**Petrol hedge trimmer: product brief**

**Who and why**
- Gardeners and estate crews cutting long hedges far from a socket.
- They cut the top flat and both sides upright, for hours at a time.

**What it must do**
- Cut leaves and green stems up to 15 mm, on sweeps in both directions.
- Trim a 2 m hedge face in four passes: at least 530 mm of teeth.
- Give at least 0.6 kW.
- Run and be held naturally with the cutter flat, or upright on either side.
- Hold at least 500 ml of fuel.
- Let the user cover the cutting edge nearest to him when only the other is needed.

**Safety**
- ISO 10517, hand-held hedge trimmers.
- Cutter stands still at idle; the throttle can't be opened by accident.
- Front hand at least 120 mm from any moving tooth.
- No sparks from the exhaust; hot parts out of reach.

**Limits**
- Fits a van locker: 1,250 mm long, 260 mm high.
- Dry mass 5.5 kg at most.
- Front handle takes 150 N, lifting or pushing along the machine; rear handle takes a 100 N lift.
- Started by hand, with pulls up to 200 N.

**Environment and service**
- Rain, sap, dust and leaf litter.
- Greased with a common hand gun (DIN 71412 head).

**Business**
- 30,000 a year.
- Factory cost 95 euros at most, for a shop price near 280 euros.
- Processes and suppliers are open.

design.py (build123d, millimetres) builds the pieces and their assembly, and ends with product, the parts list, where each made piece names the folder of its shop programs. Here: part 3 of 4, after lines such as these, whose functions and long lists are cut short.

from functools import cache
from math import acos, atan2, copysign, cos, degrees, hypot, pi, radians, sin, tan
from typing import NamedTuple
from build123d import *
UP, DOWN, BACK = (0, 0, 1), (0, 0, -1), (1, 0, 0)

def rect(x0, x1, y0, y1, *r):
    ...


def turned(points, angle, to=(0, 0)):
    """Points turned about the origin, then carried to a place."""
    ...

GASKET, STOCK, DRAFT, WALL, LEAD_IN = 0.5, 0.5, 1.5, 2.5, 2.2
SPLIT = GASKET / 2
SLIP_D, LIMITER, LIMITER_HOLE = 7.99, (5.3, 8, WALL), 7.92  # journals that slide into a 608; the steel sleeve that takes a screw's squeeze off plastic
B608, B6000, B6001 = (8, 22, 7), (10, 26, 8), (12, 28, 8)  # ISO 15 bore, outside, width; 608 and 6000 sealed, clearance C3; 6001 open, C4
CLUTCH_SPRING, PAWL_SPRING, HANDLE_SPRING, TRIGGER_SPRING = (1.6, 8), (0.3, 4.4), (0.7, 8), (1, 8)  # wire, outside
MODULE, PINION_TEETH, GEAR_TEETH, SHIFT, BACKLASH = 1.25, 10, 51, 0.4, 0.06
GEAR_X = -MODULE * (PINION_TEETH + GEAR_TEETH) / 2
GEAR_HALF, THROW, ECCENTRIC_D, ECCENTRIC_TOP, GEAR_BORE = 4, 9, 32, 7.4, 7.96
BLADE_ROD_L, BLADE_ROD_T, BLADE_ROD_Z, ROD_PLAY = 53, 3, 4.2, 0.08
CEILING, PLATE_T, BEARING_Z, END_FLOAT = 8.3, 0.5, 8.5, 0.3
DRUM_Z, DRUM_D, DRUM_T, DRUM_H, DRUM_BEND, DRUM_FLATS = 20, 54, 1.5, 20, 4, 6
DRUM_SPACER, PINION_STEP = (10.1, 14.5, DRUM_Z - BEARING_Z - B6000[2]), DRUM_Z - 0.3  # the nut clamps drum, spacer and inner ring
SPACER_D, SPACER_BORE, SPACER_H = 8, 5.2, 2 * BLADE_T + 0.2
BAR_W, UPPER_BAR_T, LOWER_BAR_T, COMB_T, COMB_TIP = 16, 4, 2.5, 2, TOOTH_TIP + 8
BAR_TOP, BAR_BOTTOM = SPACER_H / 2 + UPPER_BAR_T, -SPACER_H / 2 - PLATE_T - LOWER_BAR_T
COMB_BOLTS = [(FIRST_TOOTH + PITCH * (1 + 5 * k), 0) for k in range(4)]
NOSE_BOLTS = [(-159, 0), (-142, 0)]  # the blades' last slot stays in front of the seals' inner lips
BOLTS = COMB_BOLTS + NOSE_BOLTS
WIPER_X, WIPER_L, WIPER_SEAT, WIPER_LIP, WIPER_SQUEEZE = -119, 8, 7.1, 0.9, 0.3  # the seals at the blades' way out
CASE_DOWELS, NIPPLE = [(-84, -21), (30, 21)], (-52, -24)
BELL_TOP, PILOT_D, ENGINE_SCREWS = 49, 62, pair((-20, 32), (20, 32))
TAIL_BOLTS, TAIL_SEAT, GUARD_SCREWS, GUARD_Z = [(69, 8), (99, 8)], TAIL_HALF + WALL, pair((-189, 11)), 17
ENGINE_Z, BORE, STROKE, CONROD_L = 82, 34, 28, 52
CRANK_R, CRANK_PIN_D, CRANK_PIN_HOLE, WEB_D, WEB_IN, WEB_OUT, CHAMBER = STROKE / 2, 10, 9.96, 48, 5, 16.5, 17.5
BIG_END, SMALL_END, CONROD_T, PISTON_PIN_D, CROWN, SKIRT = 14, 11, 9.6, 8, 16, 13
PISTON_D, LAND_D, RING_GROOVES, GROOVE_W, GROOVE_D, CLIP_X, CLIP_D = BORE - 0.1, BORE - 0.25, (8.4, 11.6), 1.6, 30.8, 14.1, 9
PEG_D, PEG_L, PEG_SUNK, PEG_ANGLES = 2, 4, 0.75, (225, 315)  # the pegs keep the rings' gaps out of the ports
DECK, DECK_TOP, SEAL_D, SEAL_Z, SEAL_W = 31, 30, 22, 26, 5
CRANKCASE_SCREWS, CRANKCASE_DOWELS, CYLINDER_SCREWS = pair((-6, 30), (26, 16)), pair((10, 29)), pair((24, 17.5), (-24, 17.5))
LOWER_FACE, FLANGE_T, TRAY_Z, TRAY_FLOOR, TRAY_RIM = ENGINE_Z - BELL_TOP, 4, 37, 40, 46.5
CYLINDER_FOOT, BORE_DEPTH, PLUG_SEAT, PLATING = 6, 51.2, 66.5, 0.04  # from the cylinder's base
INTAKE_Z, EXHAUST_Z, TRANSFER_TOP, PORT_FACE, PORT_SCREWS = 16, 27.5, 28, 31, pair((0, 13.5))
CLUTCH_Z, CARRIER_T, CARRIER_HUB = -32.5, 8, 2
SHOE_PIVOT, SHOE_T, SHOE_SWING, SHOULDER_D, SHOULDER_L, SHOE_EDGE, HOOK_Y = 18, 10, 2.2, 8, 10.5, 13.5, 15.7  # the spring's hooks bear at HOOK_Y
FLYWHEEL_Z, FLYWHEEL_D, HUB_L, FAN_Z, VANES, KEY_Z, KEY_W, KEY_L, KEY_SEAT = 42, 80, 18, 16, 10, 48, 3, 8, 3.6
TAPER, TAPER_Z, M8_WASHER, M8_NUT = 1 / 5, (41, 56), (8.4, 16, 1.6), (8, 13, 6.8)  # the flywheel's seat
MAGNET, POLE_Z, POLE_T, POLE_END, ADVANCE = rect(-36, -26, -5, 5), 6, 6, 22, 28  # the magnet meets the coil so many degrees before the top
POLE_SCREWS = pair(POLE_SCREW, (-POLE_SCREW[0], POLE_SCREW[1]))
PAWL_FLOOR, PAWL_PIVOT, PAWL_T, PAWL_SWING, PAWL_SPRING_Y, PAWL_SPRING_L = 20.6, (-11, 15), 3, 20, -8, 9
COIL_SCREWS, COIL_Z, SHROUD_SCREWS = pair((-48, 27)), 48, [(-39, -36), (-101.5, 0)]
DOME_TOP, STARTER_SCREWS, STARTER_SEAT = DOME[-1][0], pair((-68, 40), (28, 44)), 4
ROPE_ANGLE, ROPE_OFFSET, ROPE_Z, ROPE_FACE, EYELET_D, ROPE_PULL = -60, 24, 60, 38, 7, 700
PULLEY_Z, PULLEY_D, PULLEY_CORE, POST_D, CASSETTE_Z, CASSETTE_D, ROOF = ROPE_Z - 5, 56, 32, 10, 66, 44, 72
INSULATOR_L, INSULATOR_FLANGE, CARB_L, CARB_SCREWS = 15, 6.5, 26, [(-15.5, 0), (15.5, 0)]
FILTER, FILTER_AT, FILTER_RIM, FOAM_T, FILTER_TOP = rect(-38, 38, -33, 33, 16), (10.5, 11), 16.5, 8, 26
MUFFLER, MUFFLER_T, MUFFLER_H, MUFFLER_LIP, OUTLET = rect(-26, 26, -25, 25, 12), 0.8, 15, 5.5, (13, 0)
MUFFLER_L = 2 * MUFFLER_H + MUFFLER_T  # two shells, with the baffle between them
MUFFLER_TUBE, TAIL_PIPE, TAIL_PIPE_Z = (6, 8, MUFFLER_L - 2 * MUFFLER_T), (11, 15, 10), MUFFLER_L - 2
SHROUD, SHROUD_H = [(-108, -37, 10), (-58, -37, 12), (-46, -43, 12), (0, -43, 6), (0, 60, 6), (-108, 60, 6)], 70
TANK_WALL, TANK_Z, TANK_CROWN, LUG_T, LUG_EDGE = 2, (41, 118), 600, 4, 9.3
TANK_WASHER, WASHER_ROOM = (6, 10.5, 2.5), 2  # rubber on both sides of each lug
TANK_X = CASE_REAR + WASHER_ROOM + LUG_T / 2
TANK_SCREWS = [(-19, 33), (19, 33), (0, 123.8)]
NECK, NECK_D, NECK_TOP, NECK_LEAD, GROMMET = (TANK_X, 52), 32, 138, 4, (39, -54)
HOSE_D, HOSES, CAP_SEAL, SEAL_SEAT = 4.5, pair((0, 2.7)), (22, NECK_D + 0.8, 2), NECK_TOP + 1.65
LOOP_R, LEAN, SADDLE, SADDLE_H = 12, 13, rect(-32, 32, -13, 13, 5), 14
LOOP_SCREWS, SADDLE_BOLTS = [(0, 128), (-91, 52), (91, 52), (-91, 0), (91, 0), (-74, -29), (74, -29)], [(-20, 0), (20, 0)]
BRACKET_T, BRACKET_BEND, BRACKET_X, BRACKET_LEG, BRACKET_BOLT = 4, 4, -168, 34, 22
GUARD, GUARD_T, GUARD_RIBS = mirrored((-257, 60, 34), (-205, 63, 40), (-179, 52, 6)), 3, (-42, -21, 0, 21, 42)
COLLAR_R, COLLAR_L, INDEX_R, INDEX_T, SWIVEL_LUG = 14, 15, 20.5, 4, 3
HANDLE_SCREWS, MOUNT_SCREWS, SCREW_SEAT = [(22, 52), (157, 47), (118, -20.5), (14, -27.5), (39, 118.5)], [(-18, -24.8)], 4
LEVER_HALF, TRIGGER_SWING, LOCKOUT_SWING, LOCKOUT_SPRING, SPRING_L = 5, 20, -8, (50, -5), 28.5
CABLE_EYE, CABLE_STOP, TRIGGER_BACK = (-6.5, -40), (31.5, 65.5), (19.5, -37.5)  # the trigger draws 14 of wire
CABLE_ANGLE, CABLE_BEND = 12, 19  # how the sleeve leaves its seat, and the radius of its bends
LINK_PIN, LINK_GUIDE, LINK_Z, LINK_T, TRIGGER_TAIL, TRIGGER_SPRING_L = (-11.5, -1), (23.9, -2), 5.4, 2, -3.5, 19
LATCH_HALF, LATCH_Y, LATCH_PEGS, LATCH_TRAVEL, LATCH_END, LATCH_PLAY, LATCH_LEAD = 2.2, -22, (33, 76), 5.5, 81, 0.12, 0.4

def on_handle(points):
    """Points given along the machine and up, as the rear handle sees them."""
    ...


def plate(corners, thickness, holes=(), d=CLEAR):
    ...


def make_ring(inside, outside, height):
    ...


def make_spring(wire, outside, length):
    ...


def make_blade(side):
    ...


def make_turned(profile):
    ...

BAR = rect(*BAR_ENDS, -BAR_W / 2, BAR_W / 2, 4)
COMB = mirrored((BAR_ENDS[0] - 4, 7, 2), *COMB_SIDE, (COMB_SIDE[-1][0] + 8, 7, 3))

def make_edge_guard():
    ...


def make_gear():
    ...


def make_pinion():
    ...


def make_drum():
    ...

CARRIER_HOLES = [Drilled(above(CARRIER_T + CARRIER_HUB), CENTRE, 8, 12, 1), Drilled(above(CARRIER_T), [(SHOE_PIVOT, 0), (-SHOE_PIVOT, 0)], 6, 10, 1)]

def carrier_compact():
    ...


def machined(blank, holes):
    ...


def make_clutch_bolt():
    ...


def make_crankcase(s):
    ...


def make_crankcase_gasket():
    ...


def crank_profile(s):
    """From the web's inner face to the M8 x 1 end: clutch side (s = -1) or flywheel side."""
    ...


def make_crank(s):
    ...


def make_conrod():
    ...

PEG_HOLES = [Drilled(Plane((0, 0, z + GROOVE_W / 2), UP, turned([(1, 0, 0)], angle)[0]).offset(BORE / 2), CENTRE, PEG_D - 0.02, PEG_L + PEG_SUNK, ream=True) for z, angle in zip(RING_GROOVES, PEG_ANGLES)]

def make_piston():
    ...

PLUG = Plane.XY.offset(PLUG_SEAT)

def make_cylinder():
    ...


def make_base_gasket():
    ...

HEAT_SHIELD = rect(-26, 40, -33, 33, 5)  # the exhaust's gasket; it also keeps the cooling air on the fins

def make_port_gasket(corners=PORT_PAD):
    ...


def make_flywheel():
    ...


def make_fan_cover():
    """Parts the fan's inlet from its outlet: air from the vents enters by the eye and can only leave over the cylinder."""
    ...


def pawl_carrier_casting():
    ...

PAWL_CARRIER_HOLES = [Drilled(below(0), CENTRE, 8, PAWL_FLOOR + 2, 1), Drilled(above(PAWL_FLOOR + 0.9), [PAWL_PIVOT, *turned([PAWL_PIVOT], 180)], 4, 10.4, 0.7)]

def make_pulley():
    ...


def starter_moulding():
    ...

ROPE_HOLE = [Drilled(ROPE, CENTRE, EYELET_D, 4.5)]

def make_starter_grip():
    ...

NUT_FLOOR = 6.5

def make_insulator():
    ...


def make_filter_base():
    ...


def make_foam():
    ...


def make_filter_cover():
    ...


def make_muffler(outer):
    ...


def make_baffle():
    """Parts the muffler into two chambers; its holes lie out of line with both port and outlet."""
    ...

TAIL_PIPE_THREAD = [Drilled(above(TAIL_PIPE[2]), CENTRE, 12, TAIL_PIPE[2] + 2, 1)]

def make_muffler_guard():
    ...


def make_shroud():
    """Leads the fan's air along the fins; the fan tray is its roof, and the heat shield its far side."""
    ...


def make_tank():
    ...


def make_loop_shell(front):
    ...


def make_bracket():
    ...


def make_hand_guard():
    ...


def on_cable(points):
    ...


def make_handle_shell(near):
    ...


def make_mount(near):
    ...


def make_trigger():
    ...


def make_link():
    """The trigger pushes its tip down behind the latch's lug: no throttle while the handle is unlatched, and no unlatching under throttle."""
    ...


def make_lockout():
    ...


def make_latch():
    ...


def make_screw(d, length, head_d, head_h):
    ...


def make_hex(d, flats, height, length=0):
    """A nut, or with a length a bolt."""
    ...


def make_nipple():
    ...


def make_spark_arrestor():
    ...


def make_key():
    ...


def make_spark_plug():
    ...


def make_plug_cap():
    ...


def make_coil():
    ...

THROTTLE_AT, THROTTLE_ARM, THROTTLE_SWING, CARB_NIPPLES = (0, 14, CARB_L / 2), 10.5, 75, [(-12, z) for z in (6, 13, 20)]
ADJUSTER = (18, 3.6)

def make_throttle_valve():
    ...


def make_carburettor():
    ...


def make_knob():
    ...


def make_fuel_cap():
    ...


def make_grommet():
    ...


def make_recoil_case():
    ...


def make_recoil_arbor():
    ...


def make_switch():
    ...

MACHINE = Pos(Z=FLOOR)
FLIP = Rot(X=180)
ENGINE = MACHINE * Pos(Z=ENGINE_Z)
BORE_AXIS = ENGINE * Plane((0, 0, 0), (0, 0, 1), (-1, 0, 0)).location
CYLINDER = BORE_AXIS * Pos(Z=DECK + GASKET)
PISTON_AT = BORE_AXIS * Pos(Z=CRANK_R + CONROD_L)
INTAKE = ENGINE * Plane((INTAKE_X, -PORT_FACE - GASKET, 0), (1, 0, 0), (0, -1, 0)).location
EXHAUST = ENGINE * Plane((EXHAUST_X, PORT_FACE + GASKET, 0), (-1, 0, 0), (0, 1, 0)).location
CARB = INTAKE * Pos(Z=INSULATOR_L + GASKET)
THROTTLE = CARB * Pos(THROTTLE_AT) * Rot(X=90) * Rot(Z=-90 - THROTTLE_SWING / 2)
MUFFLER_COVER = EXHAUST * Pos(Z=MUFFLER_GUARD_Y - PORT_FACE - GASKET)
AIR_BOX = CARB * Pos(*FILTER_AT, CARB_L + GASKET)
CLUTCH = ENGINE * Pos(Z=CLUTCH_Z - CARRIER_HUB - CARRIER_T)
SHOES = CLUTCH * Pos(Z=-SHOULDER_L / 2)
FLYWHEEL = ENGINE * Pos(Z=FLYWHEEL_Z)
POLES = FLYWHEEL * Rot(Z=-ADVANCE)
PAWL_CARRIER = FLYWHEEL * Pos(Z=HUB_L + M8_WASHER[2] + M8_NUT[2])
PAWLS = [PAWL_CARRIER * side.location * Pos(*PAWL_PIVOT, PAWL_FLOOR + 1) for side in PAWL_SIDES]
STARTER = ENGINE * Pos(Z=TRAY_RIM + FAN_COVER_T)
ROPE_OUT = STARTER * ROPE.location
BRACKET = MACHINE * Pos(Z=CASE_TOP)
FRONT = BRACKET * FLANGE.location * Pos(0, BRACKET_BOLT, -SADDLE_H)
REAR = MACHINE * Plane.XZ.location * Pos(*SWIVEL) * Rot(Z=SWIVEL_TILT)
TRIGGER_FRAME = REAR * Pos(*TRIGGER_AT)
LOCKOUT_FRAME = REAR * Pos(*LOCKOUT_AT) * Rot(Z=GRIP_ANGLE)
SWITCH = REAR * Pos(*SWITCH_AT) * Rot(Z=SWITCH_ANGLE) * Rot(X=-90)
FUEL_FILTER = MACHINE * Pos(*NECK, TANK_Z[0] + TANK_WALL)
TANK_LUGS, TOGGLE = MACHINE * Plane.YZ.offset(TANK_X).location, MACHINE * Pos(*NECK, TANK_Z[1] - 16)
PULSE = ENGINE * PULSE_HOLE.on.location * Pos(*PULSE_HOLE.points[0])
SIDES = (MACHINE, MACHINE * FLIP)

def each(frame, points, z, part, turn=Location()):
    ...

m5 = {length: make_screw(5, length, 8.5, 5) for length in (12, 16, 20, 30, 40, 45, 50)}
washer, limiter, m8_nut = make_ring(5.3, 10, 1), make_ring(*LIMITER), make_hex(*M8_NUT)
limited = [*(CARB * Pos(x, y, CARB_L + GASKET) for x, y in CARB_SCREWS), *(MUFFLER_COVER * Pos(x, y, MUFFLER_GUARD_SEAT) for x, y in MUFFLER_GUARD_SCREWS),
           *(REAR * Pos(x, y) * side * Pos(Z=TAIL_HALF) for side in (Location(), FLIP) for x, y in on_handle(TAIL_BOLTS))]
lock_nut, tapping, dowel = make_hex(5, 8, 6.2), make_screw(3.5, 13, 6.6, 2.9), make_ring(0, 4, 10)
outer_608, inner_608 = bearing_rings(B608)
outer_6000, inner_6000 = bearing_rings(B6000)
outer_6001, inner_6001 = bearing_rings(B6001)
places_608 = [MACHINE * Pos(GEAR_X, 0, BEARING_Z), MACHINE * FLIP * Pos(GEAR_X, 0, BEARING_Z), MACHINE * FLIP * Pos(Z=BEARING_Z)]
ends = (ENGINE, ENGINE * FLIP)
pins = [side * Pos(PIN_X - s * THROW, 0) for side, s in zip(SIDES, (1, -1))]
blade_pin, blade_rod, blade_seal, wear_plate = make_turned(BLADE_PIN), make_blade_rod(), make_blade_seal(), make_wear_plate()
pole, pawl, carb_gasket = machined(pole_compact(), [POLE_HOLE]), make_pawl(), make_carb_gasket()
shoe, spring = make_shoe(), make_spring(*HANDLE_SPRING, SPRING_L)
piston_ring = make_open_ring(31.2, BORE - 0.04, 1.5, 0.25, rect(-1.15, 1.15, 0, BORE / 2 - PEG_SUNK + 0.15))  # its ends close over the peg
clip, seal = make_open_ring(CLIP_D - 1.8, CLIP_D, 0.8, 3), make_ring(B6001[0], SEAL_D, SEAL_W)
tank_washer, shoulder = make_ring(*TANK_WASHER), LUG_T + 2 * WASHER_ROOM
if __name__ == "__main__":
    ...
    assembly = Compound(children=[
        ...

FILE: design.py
        *each(ENGINE, CRANKCASE_DOWELS, -5, dowel),  # Dowel
        MACHINE * Pos(*NIPPLE, 16) * make_nipple(),  # Grease nipple-1
        *[place * outer_608 for place in places_608],  # Gear bearing outer
        *[place * inner_608 for place in places_608],  # Gear bearing inner
        MACHINE * Pos(Z=BEARING_Z) * outer_6000,  # Pinion bearing outer-1
        MACHINE * Pos(Z=BEARING_Z) * inner_6000,  # Pinion bearing inner-1
        MACHINE * make_pinion(),  # Pinion-1
        MACHINE * Pos(Z=BEARING_Z + B6000[2]) * make_ring(*DRUM_SPACER),  # Drum spacer-1
        MACHINE * Pos(Z=DRUM_Z) * make_drum(),  # Clutch drum-1
        MACHINE * Pos(Z=DRUM_Z + DRUM_T) * m8_nut,  # Drum nut-1
        MACHINE * Pos(GEAR_X, 0) * Rot(Z=180) * make_gear(),  # Gear-1
        MACHINE * Pos(GEAR_X, 0, -15) * make_ring(0, SLIP_D, 30),  # Gear shaft-1
        *[pin * Pos(BLADE_ROD_L, 0, BLADE_ROD_Z) * blade_rod for pin in pins],  # Blade rod
        *[side * Pos(GEAR_X, 0, CEILING - PLATE_T) * wear_plate for side in SIDES],  # Wear plate
        *[side * Pos(WIPER_X, 0) * blade_seal for side in SIDES],  # Blade seal
        pins[0] * make_blade(1),  # Upper blade-1
        pins[1] * make_blade(-1),  # Lower blade-1
        *[pin * blade_pin for pin in pins],  # Blade pin
        *each(MACHINE, BOLTS, -SPACER_H / 2, make_ring(SPACER_BORE, SPACER_D, SPACER_H)),  # Spacer
        MACHINE * Pos(Z=SPACER_H / 2) * plate(BAR, UPPER_BAR_T, BOLTS),  # Upper bar-1
        MACHINE * Pos(Z=BAR_BOTTOM + LOWER_BAR_T) * plate(BAR, PLATE_T, BOLTS),  # Guide strip-1
        MACHINE * Pos(Z=BAR_BOTTOM) * plate(BAR, LOWER_BAR_T, BOLTS),  # Lower bar-1
        MACHINE * Pos(Z=BAR_TOP) * plate(COMB, COMB_T, COMB_BOLTS),  # Guard comb-1
        MACHINE * make_edge_guard(),  # Edge guard-1
        *each(MACHINE, COMB_BOLTS, BAR_BOTTOM, make_hex(5, 8, 3.5, 20), FLIP),  # Blade bolt
        *each(MACHINE, NOSE_BOLTS, BAR_BOTTOM, make_hex(5, 8, 3.5, 30), FLIP),  # Nose bolt
        *each(MACHINE, COMB_BOLTS, BAR_TOP + COMB_T, lock_nut),  # Lock nut
        *each(BRACKET, NOSE_BOLTS, BRACKET_T, lock_nut),  # Lock nut
        *each(FRONT, SADDLE_BOLTS, SADDLE_H + BRACKET_T, lock_nut),  # Lock nut
        *each(REAR, on_handle(TAIL_BOLTS), -TAIL_SEAT - 1, lock_nut, FLIP),  # Lock nut
        ENGINE * make_crankcase(-1),  # Lower crankcase-1
        PULSE * make_turned(rect(0.9, 1.53, -3.7, 8.3)),  # Pulse nipple-1
        ENGINE * make_crankcase(1),  # Upper crankcase-1
        ENGINE * Pos(Z=-SPLIT) * make_crankcase_gasket(),  # Crankcase gasket-1
        *each(ENGINE, CRANKCASE_SCREWS, TRAY_FLOOR, m5[50]),  # Crankcase screw
        *each(ENGINE, ENGINE_SCREWS, FLANGE_T - LOWER_FACE, m5[16]),  # Engine screw
        *[end * Pos(Z=CHAMBER) * outer_6001 for end in ends],  # Main bearing outer
        *[end * Pos(Z=CHAMBER) * inner_6001 for end in ends],  # Main bearing inner
        *[end * Pos(Z=SEAL_Z) * seal for end in ends],  # Shaft seal
        ENGINE * make_crank(1),  # Upper crank-1
        ENGINE * FLIP * make_crank(-1),  # Lower crank-1
        ENGINE * Pos(-CRANK_R, 0, -16) * make_ring(0, CRANK_PIN_D, 32),  # Crank pin-1
        ENGINE * Pos(-CRANK_R, 0, -CONROD_T / 2) * make_ring(CRANK_PIN_D + 0.04, BIG_END, CONROD_T),  # Big end cage-1
        ENGINE * Pos(-CRANK_R, 0) * make_conrod(),  # Connecting rod-1
        PISTON_AT * Rot(Y=90) * Pos(Z=-CONROD_T / 2) * make_ring(PISTON_PIN_D + 0.04, SMALL_END, CONROD_T),  # Small end cage-1
        PISTON_AT * make_piston(),  # Piston-1
        PISTON_AT * Rot(Y=90) * Pos(Z=-14) * make_ring(5, PISTON_PIN_D, 28),  # Piston pin-1
        *[PISTON_AT * Rot(Y=angle) * Pos(Z=CLIP_X + 0.1) * clip for angle in (90, -90)],  # Pin clip
        *[PISTON_AT * Pos(Z=z + 0.05) * Rot(Z=angle - 90) * piston_ring for z, angle in zip(RING_GROOVES, PEG_ANGLES)],  # Piston ring
        *[PISTON_AT * hole.on.location * Pos(Z=-PEG_L - PEG_SUNK) * make_ring(0, PEG_D, PEG_L) for hole in PEG_HOLES],  # Ring peg
        BORE_AXIS * Pos(Z=DECK) * make_base_gasket(),  # Base gasket-1
        CYLINDER * make_cylinder(),  # Cylinder-1
        *each(CYLINDER, CYLINDER_SCREWS, CYLINDER_FOOT, m5[16]),  # Cylinder screw
        CYLINDER * PLUG.location * make_spark_plug(),  # Spark plug-1
        CYLINDER * PLUG.location * make_plug_cap(),  # Plug cap-1
        CLUTCH * machined(carrier_compact(), CARRIER_HOLES),  # Clutch carrier-1
        *[SHOES * Rot(Z=angle) * shoe for angle in (0, 180)],  # Clutch shoe
        *each(CLUTCH, [(SHOE_PIVOT, 0), (-SHOE_PIVOT, 0)], -SHOULDER_L, make_clutch_bolt(), FLIP),  # Clutch bolt
        SHOES * Rot(X=90) * Pos(Z=-HOOK_Y) * make_spring(*CLUTCH_SPRING, 2 * HOOK_Y),  # Clutch spring-1
        FLYWHEEL * make_flywheel(),  # Flywheel-1
        POLES * Pos(Z=POLE_Z) * plate(MAGNET, POLE_T),  # Magnet-1
        *[POLES * Pos(Z=POLE_Z + POLE_T / 2) * Rot(turn) * Pos(Z=-POLE_T / 2) * pole for turn in ((0, 0, 0), (180, 0, 0), (0, 180, 0), (0, 0, 180))],  # Pole shoe
        *each(POLES, POLE_SCREWS, FAN_Z, make_turned([(0, -10), (2, -10), (2, -2.48), (4.48, 0), (0, 0)])),  # Pole screw
        ENGINE * Pos(KEY_SEAT, 0, KEY_Z) * Rot(Y=90) * make_key(),  # Key-1
        FLYWHEEL * Pos(Z=HUB_L) * make_ring(*M8_WASHER),  # Flywheel washer-1
        FLYWHEEL * Pos(Z=HUB_L + M8_WASHER[2]) * m8_nut,  # Flywheel nut-1
        PAWL_CARRIER * machined(pawl_carrier_casting(), PAWL_CARRIER_HOLES),  # Pawl carrier-1
        *[place * pawl for place in PAWLS],  # Pawl
        *[place * make_turned([(0, -7), (2, -7), (2, -0.1), (2.5, -0.1), (2.5, 3.2), (4.5, 3.2), (4.5, 6), (0, 6)]) for place in PAWLS],  # Pawl screw
        *[place * Pos(-2.5, PAWL_SPRING_Y, PAWL_T / 2) * Rot(Y=-90) * make_spring(*PAWL_SPRING, PAWL_SPRING_L) for place in PAWLS],  # Pawl spring
        ENGINE * Pos(Z=COIL_Z) * make_coil(),  # Ignition coil-1
        *each(ENGINE, COIL_SCREWS, COIL_Z + 6, m5[16]),  # Coil screw
        ENGINE * Pos(Z=TRAY_RIM) * make_fan_cover(),  # Fan cover-1
        STARTER * machined(starter_moulding(), ROPE_HOLE),  # Starter housing-1
        *each(STARTER, STARTER_SCREWS, STARTER_SEAT, m5[12]),  # Starter screw
        STARTER * Pos(Z=PULLEY_Z) * make_pulley(),  # Rope pulley-1
        STARTER * Pos(Z=CASSETTE_Z) * make_recoil_case(),  # Recoil spring case-1
        STARTER * Pos(Z=CASSETTE_Z) * make_recoil_arbor(),  # Recoil spring arbor-1
        STARTER * Pos(Z=PULLEY_Z - 0.3) * FLIP * make_ring(6.4, 12, 1.6),  # Pulley washer-1
        STARTER * Pos(Z=PULLEY_Z - 1.9) * FLIP * make_screw(4.8, 16, 9.1, 4),  # Pulley screw-1
        ROPE_OUT * make_turned([(2, -3.2), (4.4, -3.2), (4.4, -2.6), (3.5, -2.6), (3.5, 0), (6, 0), (6, 4.5), (5.2, 4.5), (5.2, 1), (2, 1)]),  # Rope eyelet-1
        ROPE_OUT * Pos(Z=1) * make_starter_grip(),  # Starter grip-1
        INTAKE * Pos(Z=-GASKET) * make_port_gasket(),  # Port gasket-1
        EXHAUST * Pos(Z=-GASKET) * make_port_gasket(HEAT_SHIELD),  # Heat shield-1
        INTAKE * make_insulator(),  # Insulator-1
        *each(INTAKE, CARB_SCREWS, NUT_FLOOR, make_hex(5, 8, 4.7), FLIP),  # Insulator nut
        *each(INTAKE, PORT_SCREWS, INSULATOR_FLANGE, m5[16]),  # Insulator screw
        *[CARB * Pos(Z=z) * carb_gasket for z in (-GASKET, CARB_L)],  # Carburettor gasket
        CARB * make_carburettor(),  # Carburettor-1
        THROTTLE * make_throttle_valve(),  # Throttle valve-1
        AIR_BOX * make_filter_base(),  # Filter base-1
        *[place * limiter for place in limited],  # Limiter
        *[place * Pos(Z=WALL) * washer for place in limited],  # Limiter washer
        *[place * Pos(Z=WALL + 1) * m5[45] for place in limited[:2]],  # Carburettor screw
        AIR_BOX * Pos(Z=FILTER_RIM) * make_turned(rect(2.5, 3, -8, 0)),  # Filter insert-1
        AIR_BOX * Pos(Z=FILTER_RIM - FOAM_T) * make_foam(),  # Filter foam-1
        AIR_BOX * make_filter_cover(),  # Filter cover-1
        AIR_BOX * Pos(Z=FILTER_RIM + WALL) * Rot(Z=-20) * make_knob(),  # Filter knob-1
        EXHAUST * make_muffler(False),  # Inner muffler shell-1
        EXHAUST * Pos(Z=MUFFLER_H) * make_baffle(),  # Muffler baffle-1
        EXHAUST * Pos(Z=MUFFLER_L) * FLIP * make_muffler(True),  # Outer muffler shell-1
        *each(EXHAUST, PORT_SCREWS, MUFFLER_T, make_ring(*MUFFLER_TUBE)),  # Muffler tube
        *each(EXHAUST, PORT_SCREWS, MUFFLER_L, m5[40]),  # Muffler screw
        EXHAUST * Pos(*OUTLET, TAIL_PIPE_Z) * machined(make_ring(*TAIL_PIPE), TAIL_PIPE_THREAD),  # Tail pipe-1
        EXHAUST * Pos(*OUTLET, TAIL_PIPE_Z + TAIL_PIPE[2]) * make_spark_arrestor(),  # Spark arrestor-1
        MUFFLER_COVER * make_muffler_guard(),  # Muffler guard-1
        *[place * Pos(Z=WALL + 1) * m5[12] for place in limited[2:4]],  # Muffler guard screw
        ENGINE * Pos(Z=TRAY_Z - SHROUD_H) * make_shroud(),  # Shroud-1
        *each(ENGINE, SHROUD_SCREWS, TRAY_FLOOR, tapping),  # Tapping screw
        MACHINE * make_tank(),  # Tank-1
        *[TANK_LUGS * Pos(y, z, s * (LUG_T + WASHER_ROOM) / 2 - TANK_WASHER[2] / 2) * tank_washer for s in (-1, 1) for y, z in TANK_SCREWS],  # Tank washer
        *each(TANK_LUGS, TANK_SCREWS, shoulder / 2, make_turned([(0, -shoulder - 8), (2.5, -shoulder - 8), (2.5, -shoulder), (3, -shoulder), (3, 0), (5, 0), (5, 3.5), (0, 3.5)])),  # Tank screw
        MACHINE * Pos(*NECK) * make_fuel_cap(),  # Fuel cap-1
        MACHINE * Pos(*NECK, SEAL_SEAT - CAP_SEAL[2]) * make_ring(*CAP_SEAL),  # Cap seal-1
        TOGGLE * Rot(Y=90) * Pos(Z=-19) * make_ring(0, 4, 38),  # Cap toggle-1
        MACHINE * Pos(*GROMMET, TANK_Z[1] - 0.4) * make_grommet(),  # Tank grommet-1
        FUEL_FILTER * make_turned([(0, 0), (7.5, 0, 2), (7.5, 18, 2), (1.7, 18), (1.7, 25), (0, 25)]),  # Fuel filter-1
        BRACKET * make_bracket(),  # Handle bracket-1
        FRONT * make_loop_shell(True),  # Front loop shell-1
        FRONT * Rot(Y=180) * make_loop_shell(False),  # Rear loop shell-1
        *each(FRONT, LOOP_SCREWS, SCREW_SEAT, tapping),  # Tapping screw
        *each(FRONT, SADDLE_BOLTS, -SADDLE_H, washer, FLIP),  # Handle washer
        *each(FRONT, SADDLE_BOLTS, -SADDLE_H - 1, m5[40], FLIP),  # Handle screw
        MACHINE * make_hand_guard(),  # Hand guard-1
        *each(MACHINE, GUARD_SCREWS, GUARD_Z + GUARD_T, m5[12]),  # Guard screw
        REAR * make_mount(True),  # Near mount-1
        REAR * make_mount(False),  # Far mount-1
        *each(REAR, on_handle(TAIL_BOLTS), TAIL_SEAT + 1, m5[30]),  # Mount screw

        *each(REAR, MOUNT_SCREWS, SCREW_SEAT, tapping),  # Tapping screw
        REAR * make_handle_shell(True),  # Near handle shell-1
        REAR * make_handle_shell(False),  # Far handle shell-1
        *each(REAR, HANDLE_SCREWS, SCREW_SEAT, tapping),  # Tapping screw
        TRIGGER_FRAME * make_trigger(),  # Trigger-1
        LOCKOUT_FRAME * make_lockout(),  # Lockout-1
        REAR * make_latch(),  # Swivel latch-1
        REAR * Pos(Z=LINK_Z) * make_link(),  # Interlock link-1
        TRIGGER_FRAME * Pos(LINK_PIN[0], TRIGGER_TAIL) * Rot(X=90) * make_spring(*TRIGGER_SPRING, TRIGGER_SPRING_L),  # Trigger spring-1
        LOCKOUT_FRAME * Pos(*LOCKOUT_SPRING) * Rot(X=90) * spring,  # Handle spring-1
        REAR * Pos(LATCH_END, LATCH_Y) * Rot(Y=90) * spring,  # Handle spring-2
        SWITCH * make_switch(),  # Stop switch-1
    ])

    def at(frame, x=0, y=0, z=0):
        return [round(v, 3) for v in (frame * Pos(x, y, z)).position]

    def way(frame, x=0, y=0, z=1):
        return [round(v, 5) for v in (frame * Pos(x, y, z)).position - frame.position]

    def copies(name, *numbers):
        """copies("Dowel", 2): the first two; copies("Dowel", 3, 4): from the third to the fourth."""
        return [f"{name}-{k}" for k in range(numbers[0] if numbers[1:] else 1, numbers[-1] + 1)]

    def put(names, direction=UP, travel=60, **more):
        names = [names] if isinstance(names, str) else names
        return {"put": [n if n[0] == "@" or n[-1].isdigit() else n + "-1" for n in names], "from": list(direction), "travel": travel, **more}

    def hinge(name, moves, frame, on="frame", **more):
        return {"name": name, "type": "hinge", "on": on, "moves": moves, "at": at(frame), "axis": way(frame), **more}

    def slide(name, moves, frame, axis, on="frame", **more):
        return {"name": name, "type": "slide", "on": on, "moves": moves, "at": at(frame), "axis": axis, **more}

    def cable(d, finish, *stations):
        """Stations are (body, point); the cable runs smoothly through them."""
        points = [Vector(*p) for _, p in stations]
        ways = [(b - a).normalized() for a, b in zip(points[:1] + points, points[1:] + points[-1:])]
        return {"d": d, "finish": finish, "through": [[body, p, [round(v, 3) for v in w]] for (body, p), w in zip(stations, ways)]}

    def thread(male, d, pitch, z0, z1, x=0):
        return [{"male": male, "d": d, "pitch": pitch, "from": [x, 0, z0], "to": [x, 0, z1]}]

    ORANGE, DARK, ZINC, HARD = "#e8641b plastic", "#4a4d52 plastic", "zinc steel", "blackened steel"
    made = {
        ("aluminium A380", "silver paint"): ["Gear case", "Gear cover", "Lower crankcase", "Upper crankcase"],
        ("aluminium A380", "aluminium"): ["Cylinder", "Flywheel", "Pawl carrier"],
        ("aluminium A356", "aluminium"): ["Piston"],
        ("case-hardening steel 16MnCr5", "steel"): ["Pinion", "Gear", "Upper crank", "Lower crank", "Connecting rod", "Blade pin", "Spacer"],
        ("steel C45", "steel"): ["Upper blade", "Lower blade", "Blade rod", "Pawl"],
        ("structural steel S355", ZINC): ["Upper bar", "Lower bar", "Guard comb", "Handle bracket", "Interlock link"],
        ("steel DC01", HARD): ["Clutch drum"],
        ("steel DC01", "black paint"): ["Inner muffler shell", "Outer muffler shell", "Muffler baffle"],
        ("mild steel S235", "black paint"): ["Muffler tube", "Tail pipe"],
        ("bolt steel 23MnB4", HARD): ["Clutch bolt"],
        ("sintered steel", "steel"): ["Clutch carrier", "Clutch shoe", "Drum spacer", "Pole shoe"],
        ("spring steel", HARD): ["Wear plate", "Guide strip"],
        ("spring steel", "steel"): ["Clutch spring", "Pawl spring", "Handle spring", "Trigger spring"],
        ("rubber NBR", "black rubber"): ["Cap seal", "Tank washer", "Blade seal"],
        ("aluminium 1050-H14", "aluminium"): ["Heat shield"],
        ("card", "grey card"): ["Cover gasket", "Crankcase gasket", "Carburettor gasket", "Port gasket", "Base gasket"],  # aramid fibre gasket sheet
        ("foam", "yellow foam"): ["Filter foam"],  # open-cell polyurethane, oiled
        ("bakelite", "black plastic"): ["Insulator"],
        ("PVC", ORANGE): ["Edge guard"],
        ("HDPE", "#ecebe4 plastic"): ["Tank"],
        ("PA6-GF30", ORANGE): ["Starter housing", "Trigger", "Lockout", "Swivel latch"],
        ("PA6-GF30", DARK): ["Shroud", "Muffler guard", "Fan cover", "Rope pulley", "Starter grip", "Near mount", "Far mount", "Near handle shell", "Far handle shell"],
        ("PP-GF30", DARK): ["Front loop shell", "Rear loop shell", "Filter base"],
        ("PP-GF30", ORANGE): ["Hand guard", "Filter cover"],
    }
    standard = {
        "ISO4762 M5x12": ["Starter screw", "Guard screw", "Muffler guard screw"], "ISO4762 M5x16": ["Engine screw", "Cylinder screw", "Coil screw", "Insulator screw"],
        "ISO4762 M5x20": ["Cover screw"], "ISO4762 M5x30": ["Mount screw"], "ISO4762 M5x40": ["Muffler screw", "Handle screw"],
        "ISO4762 M5x45": ["Carburettor screw"], "ISO4762 M5x50": ["Crankcase screw"], "ISO4017 M5x20": ["Blade bolt"], "ISO4017 M5x30": ["Nose bolt"],
        "ISO4032 M8x1": ["Drum nut", "Flywheel nut"],  # with this fine pitch it is sold as ISO 8673
        "ISO7040 M5": ["Lock nut"], "ISO4032 M5": ["Insulator nut"], "ISO7089 M5": ["Handle washer", "Limiter washer"], "ISO7089 M6": ["Pulley washer"], "ISO7089 M8": ["Flywheel washer"],
        "TAPPING 3.5x13": ["Tapping screw"], "TAPPING 4.8x16": ["Pulley screw"], "ISO2338 4x10": ["Dowel"], "ISO2338 2x4": ["Ring peg"],
        "BEARING 608": ["Gear bearing outer", "Gear bearing inner"], "BEARING 6000": ["Pinion bearing outer", "Pinion bearing inner"],
        "BEARING 6001": ["Main bearing outer", "Main bearing inner"], "ISO10642 M4x10": ["Pole screw"], "INSERT M5x8": ["Filter insert"], "SWITCH rocker": ["Stop switch"],
    }

    def unit(name, material, finish, **more):
        return {"bought": name, "material": material, "finish": finish, **more}

    carburettor, recoil = "rotary-valve diaphragm carburettor, 10 mm bore, with choke, primer, return spring and cable adjuster", "recoil spring cassette 44 x 6"
    pieces = {name: {"folder": name.lower().replace(" ", "_"), "material": material, "finish": finish} for (material, finish), names in made.items() for name in names}
    pieces |= {name: {"bought": kind} | ({"finish": ZINC} if kind.startswith(("ISO4762", "ISO4017")) else {}) for kind, names in standard.items() for name in names}
    pieces |= {
        "Grease nipple": unit("angled grease nipple DIN 71412 C M6", "steel", ZINC, threads=thread(True, 6, 1, 0, -5.5)),
        "Gear shaft": unit("hardened and ground pin 8 g6 x 30", "bearing steel 100Cr6", "steel"),
        "Limiter": unit("knurled compression limiter M5, 8 x 2.5", "steel", ZINC),
        "Spark arrestor": unit("screw-in spark arrestor M12 x 1, 0.5 mm mesh", "stainless steel 304", "steel", grams=9, threads=thread(True, 12, 1, 0, -8)),
        "Shaft seal": unit("radial shaft seal 12 x 22 x 5", "rubber FKM", "black rubber"),
        "Crank pin": unit("hardened crank pin 10 x 32", "bearing steel 100Cr6", "steel"),
        "Big end cage": unit("needle roller cage K 10 x 14 x 10", "bearing steel 100Cr6", "steel"),
        "Small end cage": unit("needle roller cage K 8 x 11 x 10", "bearing steel 100Cr6", "steel"),
        "Piston pin": unit("hardened piston pin 8 x 28", "case-hardening steel 16MnCr5", "steel"),
        "Pin clip": unit("wire circlip for an 8 mm piston pin", "spring steel", HARD, flexible=True),
        "Piston ring": unit("two-stroke piston ring 34 x 1.5, ends notched inside", "spring steel", HARD, flexible=True),
        "Magnet": unit("block magnet 10 x 10 x 6, NdFeB N38SH, 150 C", "steel", "nickel"),
        "Key": unit("parallel key DIN 6885 A 3 x 3 x 8", "steel C45", "steel"),
        "Pawl screw": unit("shoulder screw 5 x 3.3, M4", "steel", ZINC, threads=thread(True, 4, 0.7, -0.1, -7)),
        "Tank screw": unit("shoulder screw 6 x 8, M5", "steel", ZINC, threads=thread(True, 5, 0.8, -shoulder, -shoulder - 8)),
        "Spark plug": unit("spark plug M10 x 1, reach 9.5", "steel", "nickel", grams=22, threads=thread(True, 10, 1, 0, -9.5)),
        "Plug cap": unit("spark plug cap with contact spring", "silicone", "black rubber"),
        "Ignition coil": unit("magneto ignition coil with electronic module", "steel", "black plastic", grams=90),
        "Carburettor": unit(carburettor, "aluminium", "aluminium", grams=75),
        "Throttle valve": unit(carburettor, "steel", ZINC, grams=5),
        "Recoil spring case": unit(recoil, "spring steel", ZINC, grams=21),
        "Recoil spring arbor": unit(recoil, "spring steel", ZINC, grams=3),
        "Rope eyelet": unit("cupped rope guide eyelet 7 x 4", "steel", ZINC, set=True),
        "Filter knob": unit("wing knob screw M5 x 10", "steel", "black plastic", grams=6, threads=thread(True, 5, 0.8, 0, -10)),
        "Fuel cap": unit("fuel cap 32 x 4 with vent valve and tether", "PA6", "black plastic"),
        "Cap toggle": unit("tether toggle 4 x 38", "PA6", "black plastic"),
        "Tank grommet": unit("two-hose fuel tank grommet, 12 mm", "rubber FKM", "black rubber"),
        "Fuel filter": unit("weighted fuel pick-up filter 15 x 25", "zinc", "white plastic", grams=8),
        "Pulse nipple": unit("press-in hose nipple 3 x 12", "brass C360", "brass"),
    }
    pieces["Edge guard"]["flexible"] = True
    pieces["Blade pin"]["set"] = True
    pieces["Muffler screw"] |= {"material": "stainless steel 304", "finish": "stainless steel"}  # A2-70, unplated, fitted with anti-seize paste
    for name, threads in {
        "Upper crank": thread(True, 8, 1, TAPER_Z[1] + 2, crank_profile(1)[-1][1]), "Pawl carrier": thread(False, 8, 1, 0, PAWL_FLOOR),
        "Lower crank": thread(True, 8, 1, 2 - CLUTCH_Z, CARRIER_T + CARRIER_HUB - CLUTCH_Z), "Clutch bolt": thread(True, 6, 1, -SHOULDER_L, -SHOULDER_L - 7.5),
        "Clutch carrier": thread(False, 8, 1, 0, CARRIER_T + CARRIER_HUB) + [t for s in (1, -1) for t in thread(False, 6, 1, 0, CARRIER_T, s * SHOE_PIVOT)],
    }.items():
        pieces[name]["threads"] = threads

    OUT, NEAR, FAR = way(BORE_AXIS), way(REAR), way(EXHAUST)
    locked = [("Drum nut-1", "Pinion-1"), *((f"Clutch bolt-{k}", "Clutch carrier-1") for k in (1, 2)), *((f"Pawl screw-{k}", "Pawl carrier-1") for k in (1, 2)),
              *zip(copies("Pole screw", 4), copies("Pole shoe", 4)), ("Pawl carrier-1", "Upper crank-1"), ("Clutch carrier-1", "Lower crank-1")]
    pawls_out = {"pawl 1": -PAWL_SWING, "pawl 2": -PAWL_SWING}
    rear_shells = ["Near handle shell-1", "Far handle shell-1"]
    to_engine = [("handle", at(REAR, *p)) for p in ((13.8, 52), (14, 38), (21.5, 24.5), (24, 14), (18, 4))]

    def loom(z):
        """The way that the leads share, from the swivel to the engine's near side."""
        return [("frame", at(REAR, 2, 3, z)), ("frame", at(REAR, -14, 12, z)), ("frame", at(REAR, -33, 24, z / 2)), ("frame", at(MACHINE, 72, -24, 34 + z)),
                ("frame", at(MACHINE, 40, -44 - z, 30)), ("frame", at(MACHINE, 10, -56 - z, 52)), ("frame", at(MACHINE, 4, -58 - z, 88))]

    def on_frame(frame, *points):
        return [("frame", at(frame, *p)) for p in points]

    def bend(body, centre, *angles):
        return [(body, at(REAR, *turned([(CABLE_BEND, 0)], angle, centre)[0])) for angle in angles]

    sleeve_end, round_boss, round_collar = *on_cable([(-1.2, 0), (-4, -CABLE_BEND)]), (5, 18.6)
    sleeve = [("handle", at(REAR, *sleeve_end)), *bend("handle", round_boss, 125, 158, 191, 224), *bend("handle", round_collar, 11, -22, -55), *bend("frame", round_collar, -88, -121),
              *on_frame(MACHINE, (96, 1, 23), (85, -1, 29), (79, -5, 33), (74, -13, 37), (69, -27, 39), (60, -40, 37), (44, -49, 35), (26, -53, 39), (15, -54, 52), (11, -53, 74),
                        (5, -52, 88), (-4, -51, 96)), *on_frame(CARB, *((x, *ADJUSTER) for x in (32, 14)))]

    def stop_lead(side, finish, *end):
        """From a tag of the switch, through the notch in the starter housing, to the coil."""
        return cable(2, finish, ("handle", at(SWITCH, 3.5 * side, 0, -17)), *(("handle", at(REAR, x, y, side - 9)) for x, y in ((53, 107), (43, 97), (26, 93))),
                     ("handle", at(REAR, 20, 72, side - 4)), *to_engine, *loom(3 * side),
                     *on_frame(STARTER, (-10, -60, -16 + side), (-48, -61, -3 + side), (-55.5 + side, -53, 1.5), (-55.5 + side, -36, 1.5), *end))

    def fuel_hose(side, *in_tank):
        x, y, top = GROMMET[0], GROMMET[1] + side * HOSES[0][1], TANK_Z[1]
        return cable(HOSE_D, "yellow rubber", *on_frame(MACHINE, *in_tank, (x, y, top - 5), (x, y, top + 4), (x - 13, y - 7, top + 12), (13, y - 12, top - 6), (8, y - 12, 80)),
                     *on_frame(CARB, *((along, *CARB_NIPPLES[1 + (side < 0)]) for along in (34, 19))))

    product = {
        "name": "Petrol hedge trimmer",
        "yearly": 30000,
        "stands": False,
        "pieces": pieces,
        "bodies": {
            "frame": ["Gear case-1"],
            "crank": ["Upper crank-1", "Lower crank-1", "Crank pin-1", *copies("Main bearing inner", 2), "Clutch carrier-1", *copies("Clutch bolt", 2),
                      "Flywheel-1", "Magnet-1", *copies("Pole shoe", 4), *copies("Pole screw", 4), "Key-1", "Flywheel washer-1", "Flywheel nut-1", "Pawl carrier-1", *copies("Pawl screw", 2)],
            "connecting rod": ["Connecting rod-1", "Big end cage-1", "Small end cage-1"],  # the cages roll between rod and pins
            "piston": ["Piston-1", "Piston pin-1", *copies("Pin clip", 2), *copies("Piston ring", 2), *copies("Ring peg", 2)],
            "shoe 1": ["Clutch shoe-1"], "shoe 2": ["Clutch shoe-2"], "pawl 1": ["Pawl-1"], "pawl 2": ["Pawl-2"],
            "pulley": ["Rope pulley-1", "Recoil spring arbor-1"], "starter grip": ["Starter grip-1"],
            "drum": ["Pinion-1", "Drum spacer-1", "Clutch drum-1", "Drum nut-1", "Pinion bearing inner-1", "Gear bearing inner-3"],
            "gear": ["Gear-1", "Gear shaft-1", *copies("Gear bearing inner", 2)],
            "upper rod": ["Blade rod-1"], "lower rod": ["Blade rod-2"],
            "upper blade": ["Upper blade-1", "Blade pin-1"], "lower blade": ["Lower blade-1", "Blade pin-2"],
            "handle": [*rear_shells, *copies("Tapping screw", 11, 15), "Stop switch-1"],
            "trigger": ["Trigger-1"], "link": ["Interlock link-1"], "lockout": ["Lockout-1"], "latch": ["Swivel latch-1"], "throttle": ["Throttle valve-1"], "cap": ["Fuel cap-1", "Cap seal-1"],
        },
        "joins": [
            *([f"Gear bearing outer-{k}", seat, "press"] for k, seat in ((1, "Gear case-1"), (2, "Gear cover-1"), (3, "Gear cover-1"))),
            ["Pinion bearing outer-1", "Gear case-1", "press"], ["Pinion bearing inner-1", "Pinion-1", "press"], ["Gear shaft-1", "Gear-1", "press"],
            *([dowel, seat, "press"] for dowel, seat in zip(copies("Dowel", 4), ["Gear case-1"] * 2 + ["Lower crankcase-1"] * 2)),
            *(join for k, half in ((1, "Upper"), (2, "Lower")) for join in (
                [f"Main bearing outer-{k}", f"{half} crankcase-1", "press"], [f"Shaft seal-{k}", f"{half} crankcase-1", "press"],
                [f"Main bearing inner-{k}", f"{half} crank-1", "press"], ["Crank pin-1", f"{half} crank-1", "press"],
                [f"Blade pin-{k}", f"{half} blade-1", "press"], [f"Blade pin-{k}", f"{half} blade-1", "stake"],
                [f"Pin clip-{k}", "Piston-1", "snap"], [f"Piston ring-{k}", "Piston-1", "snap"], [f"Ring peg-{k}", "Piston-1", "press"])),
            ["Magnet-1", "Flywheel-1", "glue"], ["Plug cap-1", "Spark plug-1", "press"], ["Rope eyelet-1", "Starter housing-1", "stake"],
            ["Pulse nipple-1", "Lower crankcase-1", "press"],
            ["Fuel filter-1", "Tank-1", "rests"],  # it swings on its hose, and follows the fuel
            ["Filter insert-1", "Filter base-1", "press"],  # knurled, and sunk in hot
            ["Cap seal-1", "Fuel cap-1", "press"], ["Tank grommet-1", "Tank-1", "snap"], ["Edge guard-1", "Guard comb-1", "clamp"], ["Stop switch-1", "Far handle shell-1", "snap"],
            ["Filter foam-1", "Filter base-1", "press"],  # tucked in by hand, and shut in by the cover
            *([piece, "Muffler baffle-1", "weld"] for piece in ("Inner muffler shell-1", "Outer muffler shell-1", *copies("Muffler tube", 2))), ["Tail pipe-1", "Outer muffler shell-1", "weld"],
            *([f"Limiter-{2 * k + n}", f"{seat}-1", "press"] for k, seat in enumerate(("Filter base", "Muffler guard", "Near mount", "Far mount")) for n in (1, 2)),
            *([screw, seat, "glue"] for screw, seat in locked),  # thread-locking adhesive, on the threads that spin; a spanner undoes it
        ],
        "joints": [
            hinge("crank", "crank", ENGINE, after=pawls_out),  # the pawls would ride over the ratchet, and fly out from 2200 rpm
            hinge("big end", "connecting rod", ENGINE * Pos(-CRANK_R, 0), "crank"),
            slide("piston", "piston", PISTON_AT, [1, 0, 0], range=[0, STROKE]),
            hinge("shoe 1", "shoe 1", SHOES * Pos(SHOE_PIVOT, 0), "crank", range=[-SHOE_SWING, 0]),
            hinge("shoe 2", "shoe 2", SHOES * Pos(-SHOE_PIVOT, 0), "crank", range=[-SHOE_SWING, 0]),
            *(hinge(pawl, pawl, place, "crank", range=[-PAWL_SWING, 0]) for pawl, place in zip(pawls_out, PAWLS)),
            hinge("pulley", "pulley", STARTER * Pos(Z=ROPE_Z), after=pawls_out),
            slide("rope", "starter grip", ROPE_OUT, way(ROPE_OUT), range=[0, ROPE_PULL], comes_out=True, after=pawls_out),  # the grip hangs on its rope, whose end stops it
            hinge("drum", "drum", MACHINE),
            hinge("gear", "gear", MACHINE * Pos(GEAR_X, 0)),
            hinge("upper eccentric", "upper rod", MACHINE * Pos(GEAR_X - THROW, 0, BLADE_ROD_Z + 1.5), "gear"),
            hinge("lower eccentric", "lower rod", MACHINE * Pos(GEAR_X + THROW, 0, -BLADE_ROD_Z - 1.5), "gear"),
            slide("upper blade", "upper blade", pins[0], [1, 0, 0], range=[0, 2 * THROW]),
            slide("lower blade", "lower blade", pins[1], [-1, 0, 0], range=[0, 2 * THROW]),
            hinge("swivel", "handle", REAR * Rot(Y=90) * Pos(Z=COLLAR_L / 2), range=[-90, 90], after={"latch": LATCH_TRAVEL}, holds_by=["Swivel latch-1", "Near mount-1"]),
            slide("latch", "latch", REAR * Pos(LATCH_PEGS[0], LATCH_Y), way(REAR, 1, 0, 0), "handle", range=[0, LATCH_TRAVEL]),
            hinge("lockout", "lockout", LOCKOUT_FRAME, "handle", range=[LOCKOUT_SWING, 0]),
            hinge("trigger", "trigger", TRIGGER_FRAME, "handle", range=[0, TRIGGER_SWING], after={"lockout": LOCKOUT_SWING}),
            hinge("link", "link", TRIGGER_FRAME * Pos(*LINK_PIN, LINK_Z + 1), "trigger"),
            hinge("throttle", "throttle", THROTTLE, range=[0, THROTTLE_SWING]),
            {"name": "cap", "type": "screw", "on": "frame", "moves": "cap", "at": at(MACHINE, *NECK, NECK_TOP), "axis": UP, "pitch": NECK_LEAD, "range": [0, 1080], "comes_out": True},
        ],
        "loops": [
            {"between": ["connecting rod", "piston"], "at": at(PISTON_AT), "axis": UP},
            {"between": ["upper rod", "upper blade"], "at": at(pins[0], z=BLADE_ROD_Z + 1.5), "axis": UP},
            {"between": ["lower rod", "lower blade"], "at": at(pins[1], z=BLADE_ROD_Z + 1.5), "axis": UP},
            {"between": ["link", "handle"], "type": "slot", "at": at(REAR, *LINK_GUIDE, LINK_Z + 1), "axis": NEAR, "along": way(REAR, 0, 1, 0)},
        ],
        "couples": [
            {"follows": "gear", "drive": "drum", "ratio": -PINION_TEETH / GEAR_TEETH, "between": ["Gear-1", "Pinion-1"]},
            {"follows": "throttle", "drive": "trigger", "ratio": THROTTLE_SWING / TRIGGER_SWING, "cable": True},  # the wire's 1 mm of free play is left out
            {"follows": "pulley", "drive": "rope", "ratio": -180 / pi / ROPE_OFFSET, "cable": True},  # the radius falls as the rope unwinds
        ],
        "stops": [
            *({"joint": joint, "at": end, "between": [piece, other]} for joint, piece, swing, rest in (
                ("trigger", "Trigger-1", TRIGGER_SWING, "Far handle shell-1"), ("lockout", "Lockout-1", LOCKOUT_SWING, "Near handle shell-1"), ("latch", "Swivel latch-1", LATCH_TRAVEL, "Near handle shell-1"))
              for end, other in ((0, rest), (swing, "Near handle shell-1"))),
            *({"joint": f"shoe {k}", "at": -SHOE_SWING, "between": [f"Clutch shoe-{k}", "Clutch drum-1"]} for k in (1, 2)),
            *({"joint": f"pawl {k}", "at": end, "between": [f"Pawl-{k}", "Pawl carrier-1"]} for k in (1, 2) for end in (-PAWL_SWING, 0)),
            {"joint": "swivel", "at": 90, "between": ["Near handle shell-1", "Near mount-1"]},
            {"joint": "swivel", "at": -90, "between": ["Far handle shell-1", "Far mount-1"]},
            {"joint": "rope", "at": 0, "between": ["Starter grip-1", "Rope eyelet-1"]},
        ],
        "springs": [
            {"copy": "Clutch spring-1", "from": ["shoe 1", at(SHOES, y=HOOK_Y)], "to": ["shoe 2", at(SHOES, y=-HOOK_Y)]},
            *({"copy": f"Pawl spring-{k}", "from": [f"pawl {k}", at(place, -2.5, PAWL_SPRING_Y, PAWL_T / 2)], "to": ["crank", at(place, -2.5 - PAWL_SPRING_L, PAWL_SPRING_Y, PAWL_T / 2)]}
              for k, place in enumerate(PAWLS, 1)),
            {"copy": "Trigger spring-1", "from": ["trigger", at(TRIGGER_FRAME, LINK_PIN[0], TRIGGER_TAIL)], "to": ["handle", at(TRIGGER_FRAME, LINK_PIN[0], TRIGGER_TAIL - TRIGGER_SPRING_L)]},
            {"copy": "Handle spring-1", "from": ["lockout", at(LOCKOUT_FRAME, *LOCKOUT_SPRING)], "to": ["handle", at(LOCKOUT_FRAME * Pos(*LOCKOUT_SPRING), y=-SPRING_L)]},
            {"copy": "Handle spring-2", "from": ["latch", at(REAR, LATCH_END, LATCH_Y)], "to": ["handle", at(REAR, LATCH_END + SPRING_L, LATCH_Y)]},
        ],

        "cables": [
            cable(3, "white cord", ("pulley", at(ROPE_OUT, z=-ROPE_FACE)), ("frame", at(ROPE_OUT)), ("starter grip", at(ROPE_OUT, z=8))),
            cable(1.2, "steel", ("trigger", at(TRIGGER_FRAME, *CABLE_EYE, 0.8)), *sleeve, ("throttle", at(THROTTLE, THROTTLE_ARM, 0, -4))),
            cable(1.5, "black cord", ("cap", at(MACHINE, *NECK, SEAL_SEAT)), ("frame", at(MACHINE, NECK[0], NECK[1] + 8, TANK_Z[1])), ("frame", at(TOGGLE))),
            cable(4, "black rubber", *sleeve),
            cable(5, "black rubber", *on_frame(STARTER, (-72, 0, 3.5), (-97, 0, 3.5), (-114, 0, -3)), *on_frame(CYLINDER * PLUG.location, (28, 0, 22), (17, 0, 22))),
            stop_lead(-1, "red plastic", (-58, -29, 2), (-59, -20, 7), (-59, -11, 8)),
            stop_lead(1, "black plastic", (-55.5, -31, 3), (-55, -28, 7), (COIL_SCREWS[1][0] - 4, COIL_SCREWS[1][1], 7)),
            fuel_hose(1, (*NECK, TANK_Z[0] + 25), (TANK_X, NECK[1] - 20, 88), (TANK_X, -25, 92)),
            fuel_hose(-1),
            cable(HOSE_D, "black rubber", *on_frame(PULSE, (0, 0, 5), (0, 0, 11), (12, 0, 19)), *on_frame(CARB, *((along, *CARB_NIPPLES[0]) for along in (30, 19)))),
        ],
        "order": [
            {"group": "gear case", "steps": [
                put("Gear case"), put([*copies("Dowel", 2), "Gear bearing outer-1", "Gear bearing inner-1", "Pinion bearing outer-1", "Pinion bearing inner-1"], DOWN),
                put("Pinion", DOWN), put("Drum spacer"), put("Clutch drum"), put("Drum nut"), put("Grease nipple")]},
            {"group": "upper blade", "steps": [put("Upper blade"), put("Blade pin-1")]},
            {"group": "lower blade", "steps": [put("Lower blade"), put("Blade pin-2", DOWN)]},
            {"group": "cutter", "steps": [
                put("Lower bar"), put("Guide strip"), put(copies("Spacer", 6)), put("@lower blade"), put("@upper blade"),
                put("Upper bar"), put("Guard comb"), put(copies("Blade bolt", 4), DOWN), put(copies("Lock nut", 4))]},
            {"group": "gear", "steps": [put("Gear"), put("Gear shaft")]},
            {"group": "cover", "steps": [put("Gear cover"), put([*copies("Gear bearing outer", 2, 3), *copies("Gear bearing inner", 2, 3)])]},
            {"group": "crankshaft", "steps": [put("Lower crank"), put("Crank pin"), put("Big end cage"), put("Connecting rod"), put("Upper crank")]},
            {"group": "piston", "steps": [put("Piston"), *(put(f"Ring peg-{k}", way(PISTON_AT * hole.on.location), 6) for k, hole in enumerate(PEG_HOLES, 1))]},
            {"group": "upper half", "steps": [put("Upper crankcase"), put(["Main bearing outer-1", "Main bearing inner-1"], DOWN)]},
            {"group": "engine", "steps": [
                put("Lower crankcase"), put([*copies("Dowel", 3, 4), "Main bearing outer-2", "Main bearing inner-2"]),
                put("@crankshaft", UP, 90), put("Crankcase gasket", UP, 100), put("@upper half", UP, 100), put(copies("Crankcase screw", 4)),
                put("Shaft seal-1"), put("Shaft seal-2", DOWN),  # over a guide sleeve; a stepped drift sets their depth
                put("Base gasket", OUT, 80), put("Small end cage", DOWN, 20), put("@piston", OUT), put("Piston pin", DOWN, 40), put("Pin clip-1", UP, 8), put("Pin clip-2", DOWN, 8),
                put("Piston ring-1", OUT, 30), put("Piston ring-2", OUT, 30), put("Cylinder", OUT, 90), put(copies("Cylinder screw", 4), OUT, 90),
                put("Clutch carrier", DOWN), put("Clutch shoe-1", DOWN), put("Clutch shoe-2", DOWN), put(copies("Clutch bolt", 2), DOWN), put("Clutch spring", DOWN)]},
            {"group": "flywheel", "steps": [put("Flywheel"), put(copies("Pole shoe", 4), DOWN), put(copies("Pole screw", 4)), put("Magnet", DOWN)]},
            {"group": "pawl carrier", "steps": [put("Pawl carrier"), *(put(copies(name, 2)) for name in ("Pawl", "Pawl screw", "Pawl spring"))]},
            {"group": "baffle", "steps": [put("Muffler baffle"), put(copies("Muffler tube", 2), FAR)]},
            {"group": "muffler", "steps": [put("Inner muffler shell"), *(put(name, FAR) for name in ("@baffle", "Outer muffler shell", "Tail pipe", "Spark arrestor"))]},
            {"group": "insulator", "steps": [put("Insulator"), put(copies("Insulator nut", 2), FAR)]},
            {"group": "air box", "steps": [put("Filter base"), put(["Filter insert", *copies("Limiter", 2)], NEAR)]},
            *({"group": name, "steps": [put(name), put(copies("Limiter", k, k + 1), side)]} for name, k, side in (("Muffler guard", 3, FAR), ("Near mount", 5, NEAR), ("Far mount", 7, FAR))),
            {"group": "starter", "steps": [
                put("Starter housing"), put("Rope eyelet", way(ROPE_OUT)), put(["Recoil spring case-1", "Recoil spring arbor-1"], DOWN, 90), put("Rope pulley", DOWN, 90),
                put("Pulley washer", DOWN), put("Pulley screw", DOWN)]},
            {"group": "tank", "steps": [put("Tank"), put("Tank grommet"), put("Fuel filter", UP, 110)]},
            {"group": "cap", "steps": [put("Fuel cap"), put("Cap seal", DOWN)]},
            {"group": "loop", "steps": [put("Rear loop shell"), put("Front loop shell", way(FRONT)), put(copies("Tapping screw", 3, 9), way(FRONT))]},
            put("@gear case"), put(["Wear plate-1", "Blade seal-1"], DOWN), put("Blade rod-1", DOWN), put("@gear", DOWN), put("@cutter", DOWN),
            put("Handle bracket"), put(copies("Nose bolt", 2), DOWN), put(copies("Lock nut", 5, 6)),
            put("Blade rod-2", DOWN), put("Cover gasket", DOWN), put(["Wear plate-2", "Blade seal-2"], DOWN), put("@cover", DOWN), put(copies("Cover screw", 6), DOWN),
            put("@engine"), *({"put": [screw], "path": [[0, 0, 18], [0, y, 0]]} for screw, (_, y) in zip(copies("Engine screw", 4), ENGINE_SCREWS)),
            put("Pulse nipple", NEAR), put("Key", BACK, 8), put("@flywheel"), put("Flywheel washer"), put("Flywheel nut"), put("@pawl carrier"), put("Ignition coil"), put(copies("Coil screw", 2)),
            put("Port gasket", NEAR), put("@insulator", NEAR), put(copies("Insulator screw", 2), NEAR), put("Carburettor gasket-1", NEAR),
            put(["Carburettor-1", "Throttle valve-1"], NEAR), put("Carburettor gasket-2", NEAR), put("@air box", NEAR), put(copies("Limiter washer", 2), NEAR),
            put(copies("Carburettor screw", 2), NEAR), put("Filter foam", NEAR), put("Filter cover", NEAR), put("Filter knob", NEAR),
            put("Heat shield", FAR), put("@muffler", FAR), put(copies("Muffler screw", 2), FAR),
            put("Shroud", OUT, 70), put(copies("Tapping screw", 2)), put("Spark plug", OUT), put("Plug cap", OUT),
            put("Fan cover"), put("@starter", UP, 80), put(copies("Starter screw", 4)), put("Starter grip", way(ROPE_OUT)),
            put("@Muffler guard", FAR), put(copies("Limiter washer", 3, 4), FAR), put(copies("Muffler guard screw", 2), FAR),
            put(copies("Tank washer", 3), BACK), put("@tank", BACK, 90), put(copies("Tank washer", 4, 6), BACK), put(copies("Tank screw", 3), BACK),
            put("Cap toggle", UP, 70, turn={"at": at(TOGGLE), "axis": FAR, "angle": 90}), put("@cap", UP, 20, lead=NECK_LEAD, at=at(MACHINE, *NECK, NECK_TOP)),
            put("@Far mount", FAR), put("@Near mount", NEAR), put(copies("Limiter washer", 5, 6), NEAR), put([*copies("Mount screw", 2), "Tapping screw-10"], NEAR),
            put(copies("Limiter washer", 7, 8), FAR), put(copies("Lock nut", 9, 10), FAR),
            put("Far handle shell", FAR), put("Trigger", NEAR), {"put": ["Swivel latch-1"], "path": [way(REAR, 5, 0, 0), way(REAR, z=40)]}, put("Lockout", NEAR),
            put([*copies("Handle spring", 2), "Trigger spring"], NEAR), put("Interlock link", NEAR), put("Near handle shell", NEAR), put(copies("Tapping screw", 11, 15), NEAR), put("Stop switch", way(SWITCH), 25),
            put("Hand guard", way(FRONT, 0, 1, 1)), put(copies("Guard screw", 2)),
            put("@loop", way(FRONT, 0, 1, 0)), put(copies("Handle washer", 2), way(FRONT, z=-1), 10),
            {"put": copies("Handle screw", 2), "path": [way(FRONT, z=-42), way(FRONT, 0, -14, 0), way(FRONT, 130, 0, 0)]}, put(copies("Lock nut", 7, 8), way(FRONT), 10),
            put("Edge guard", NEAR),
        ],
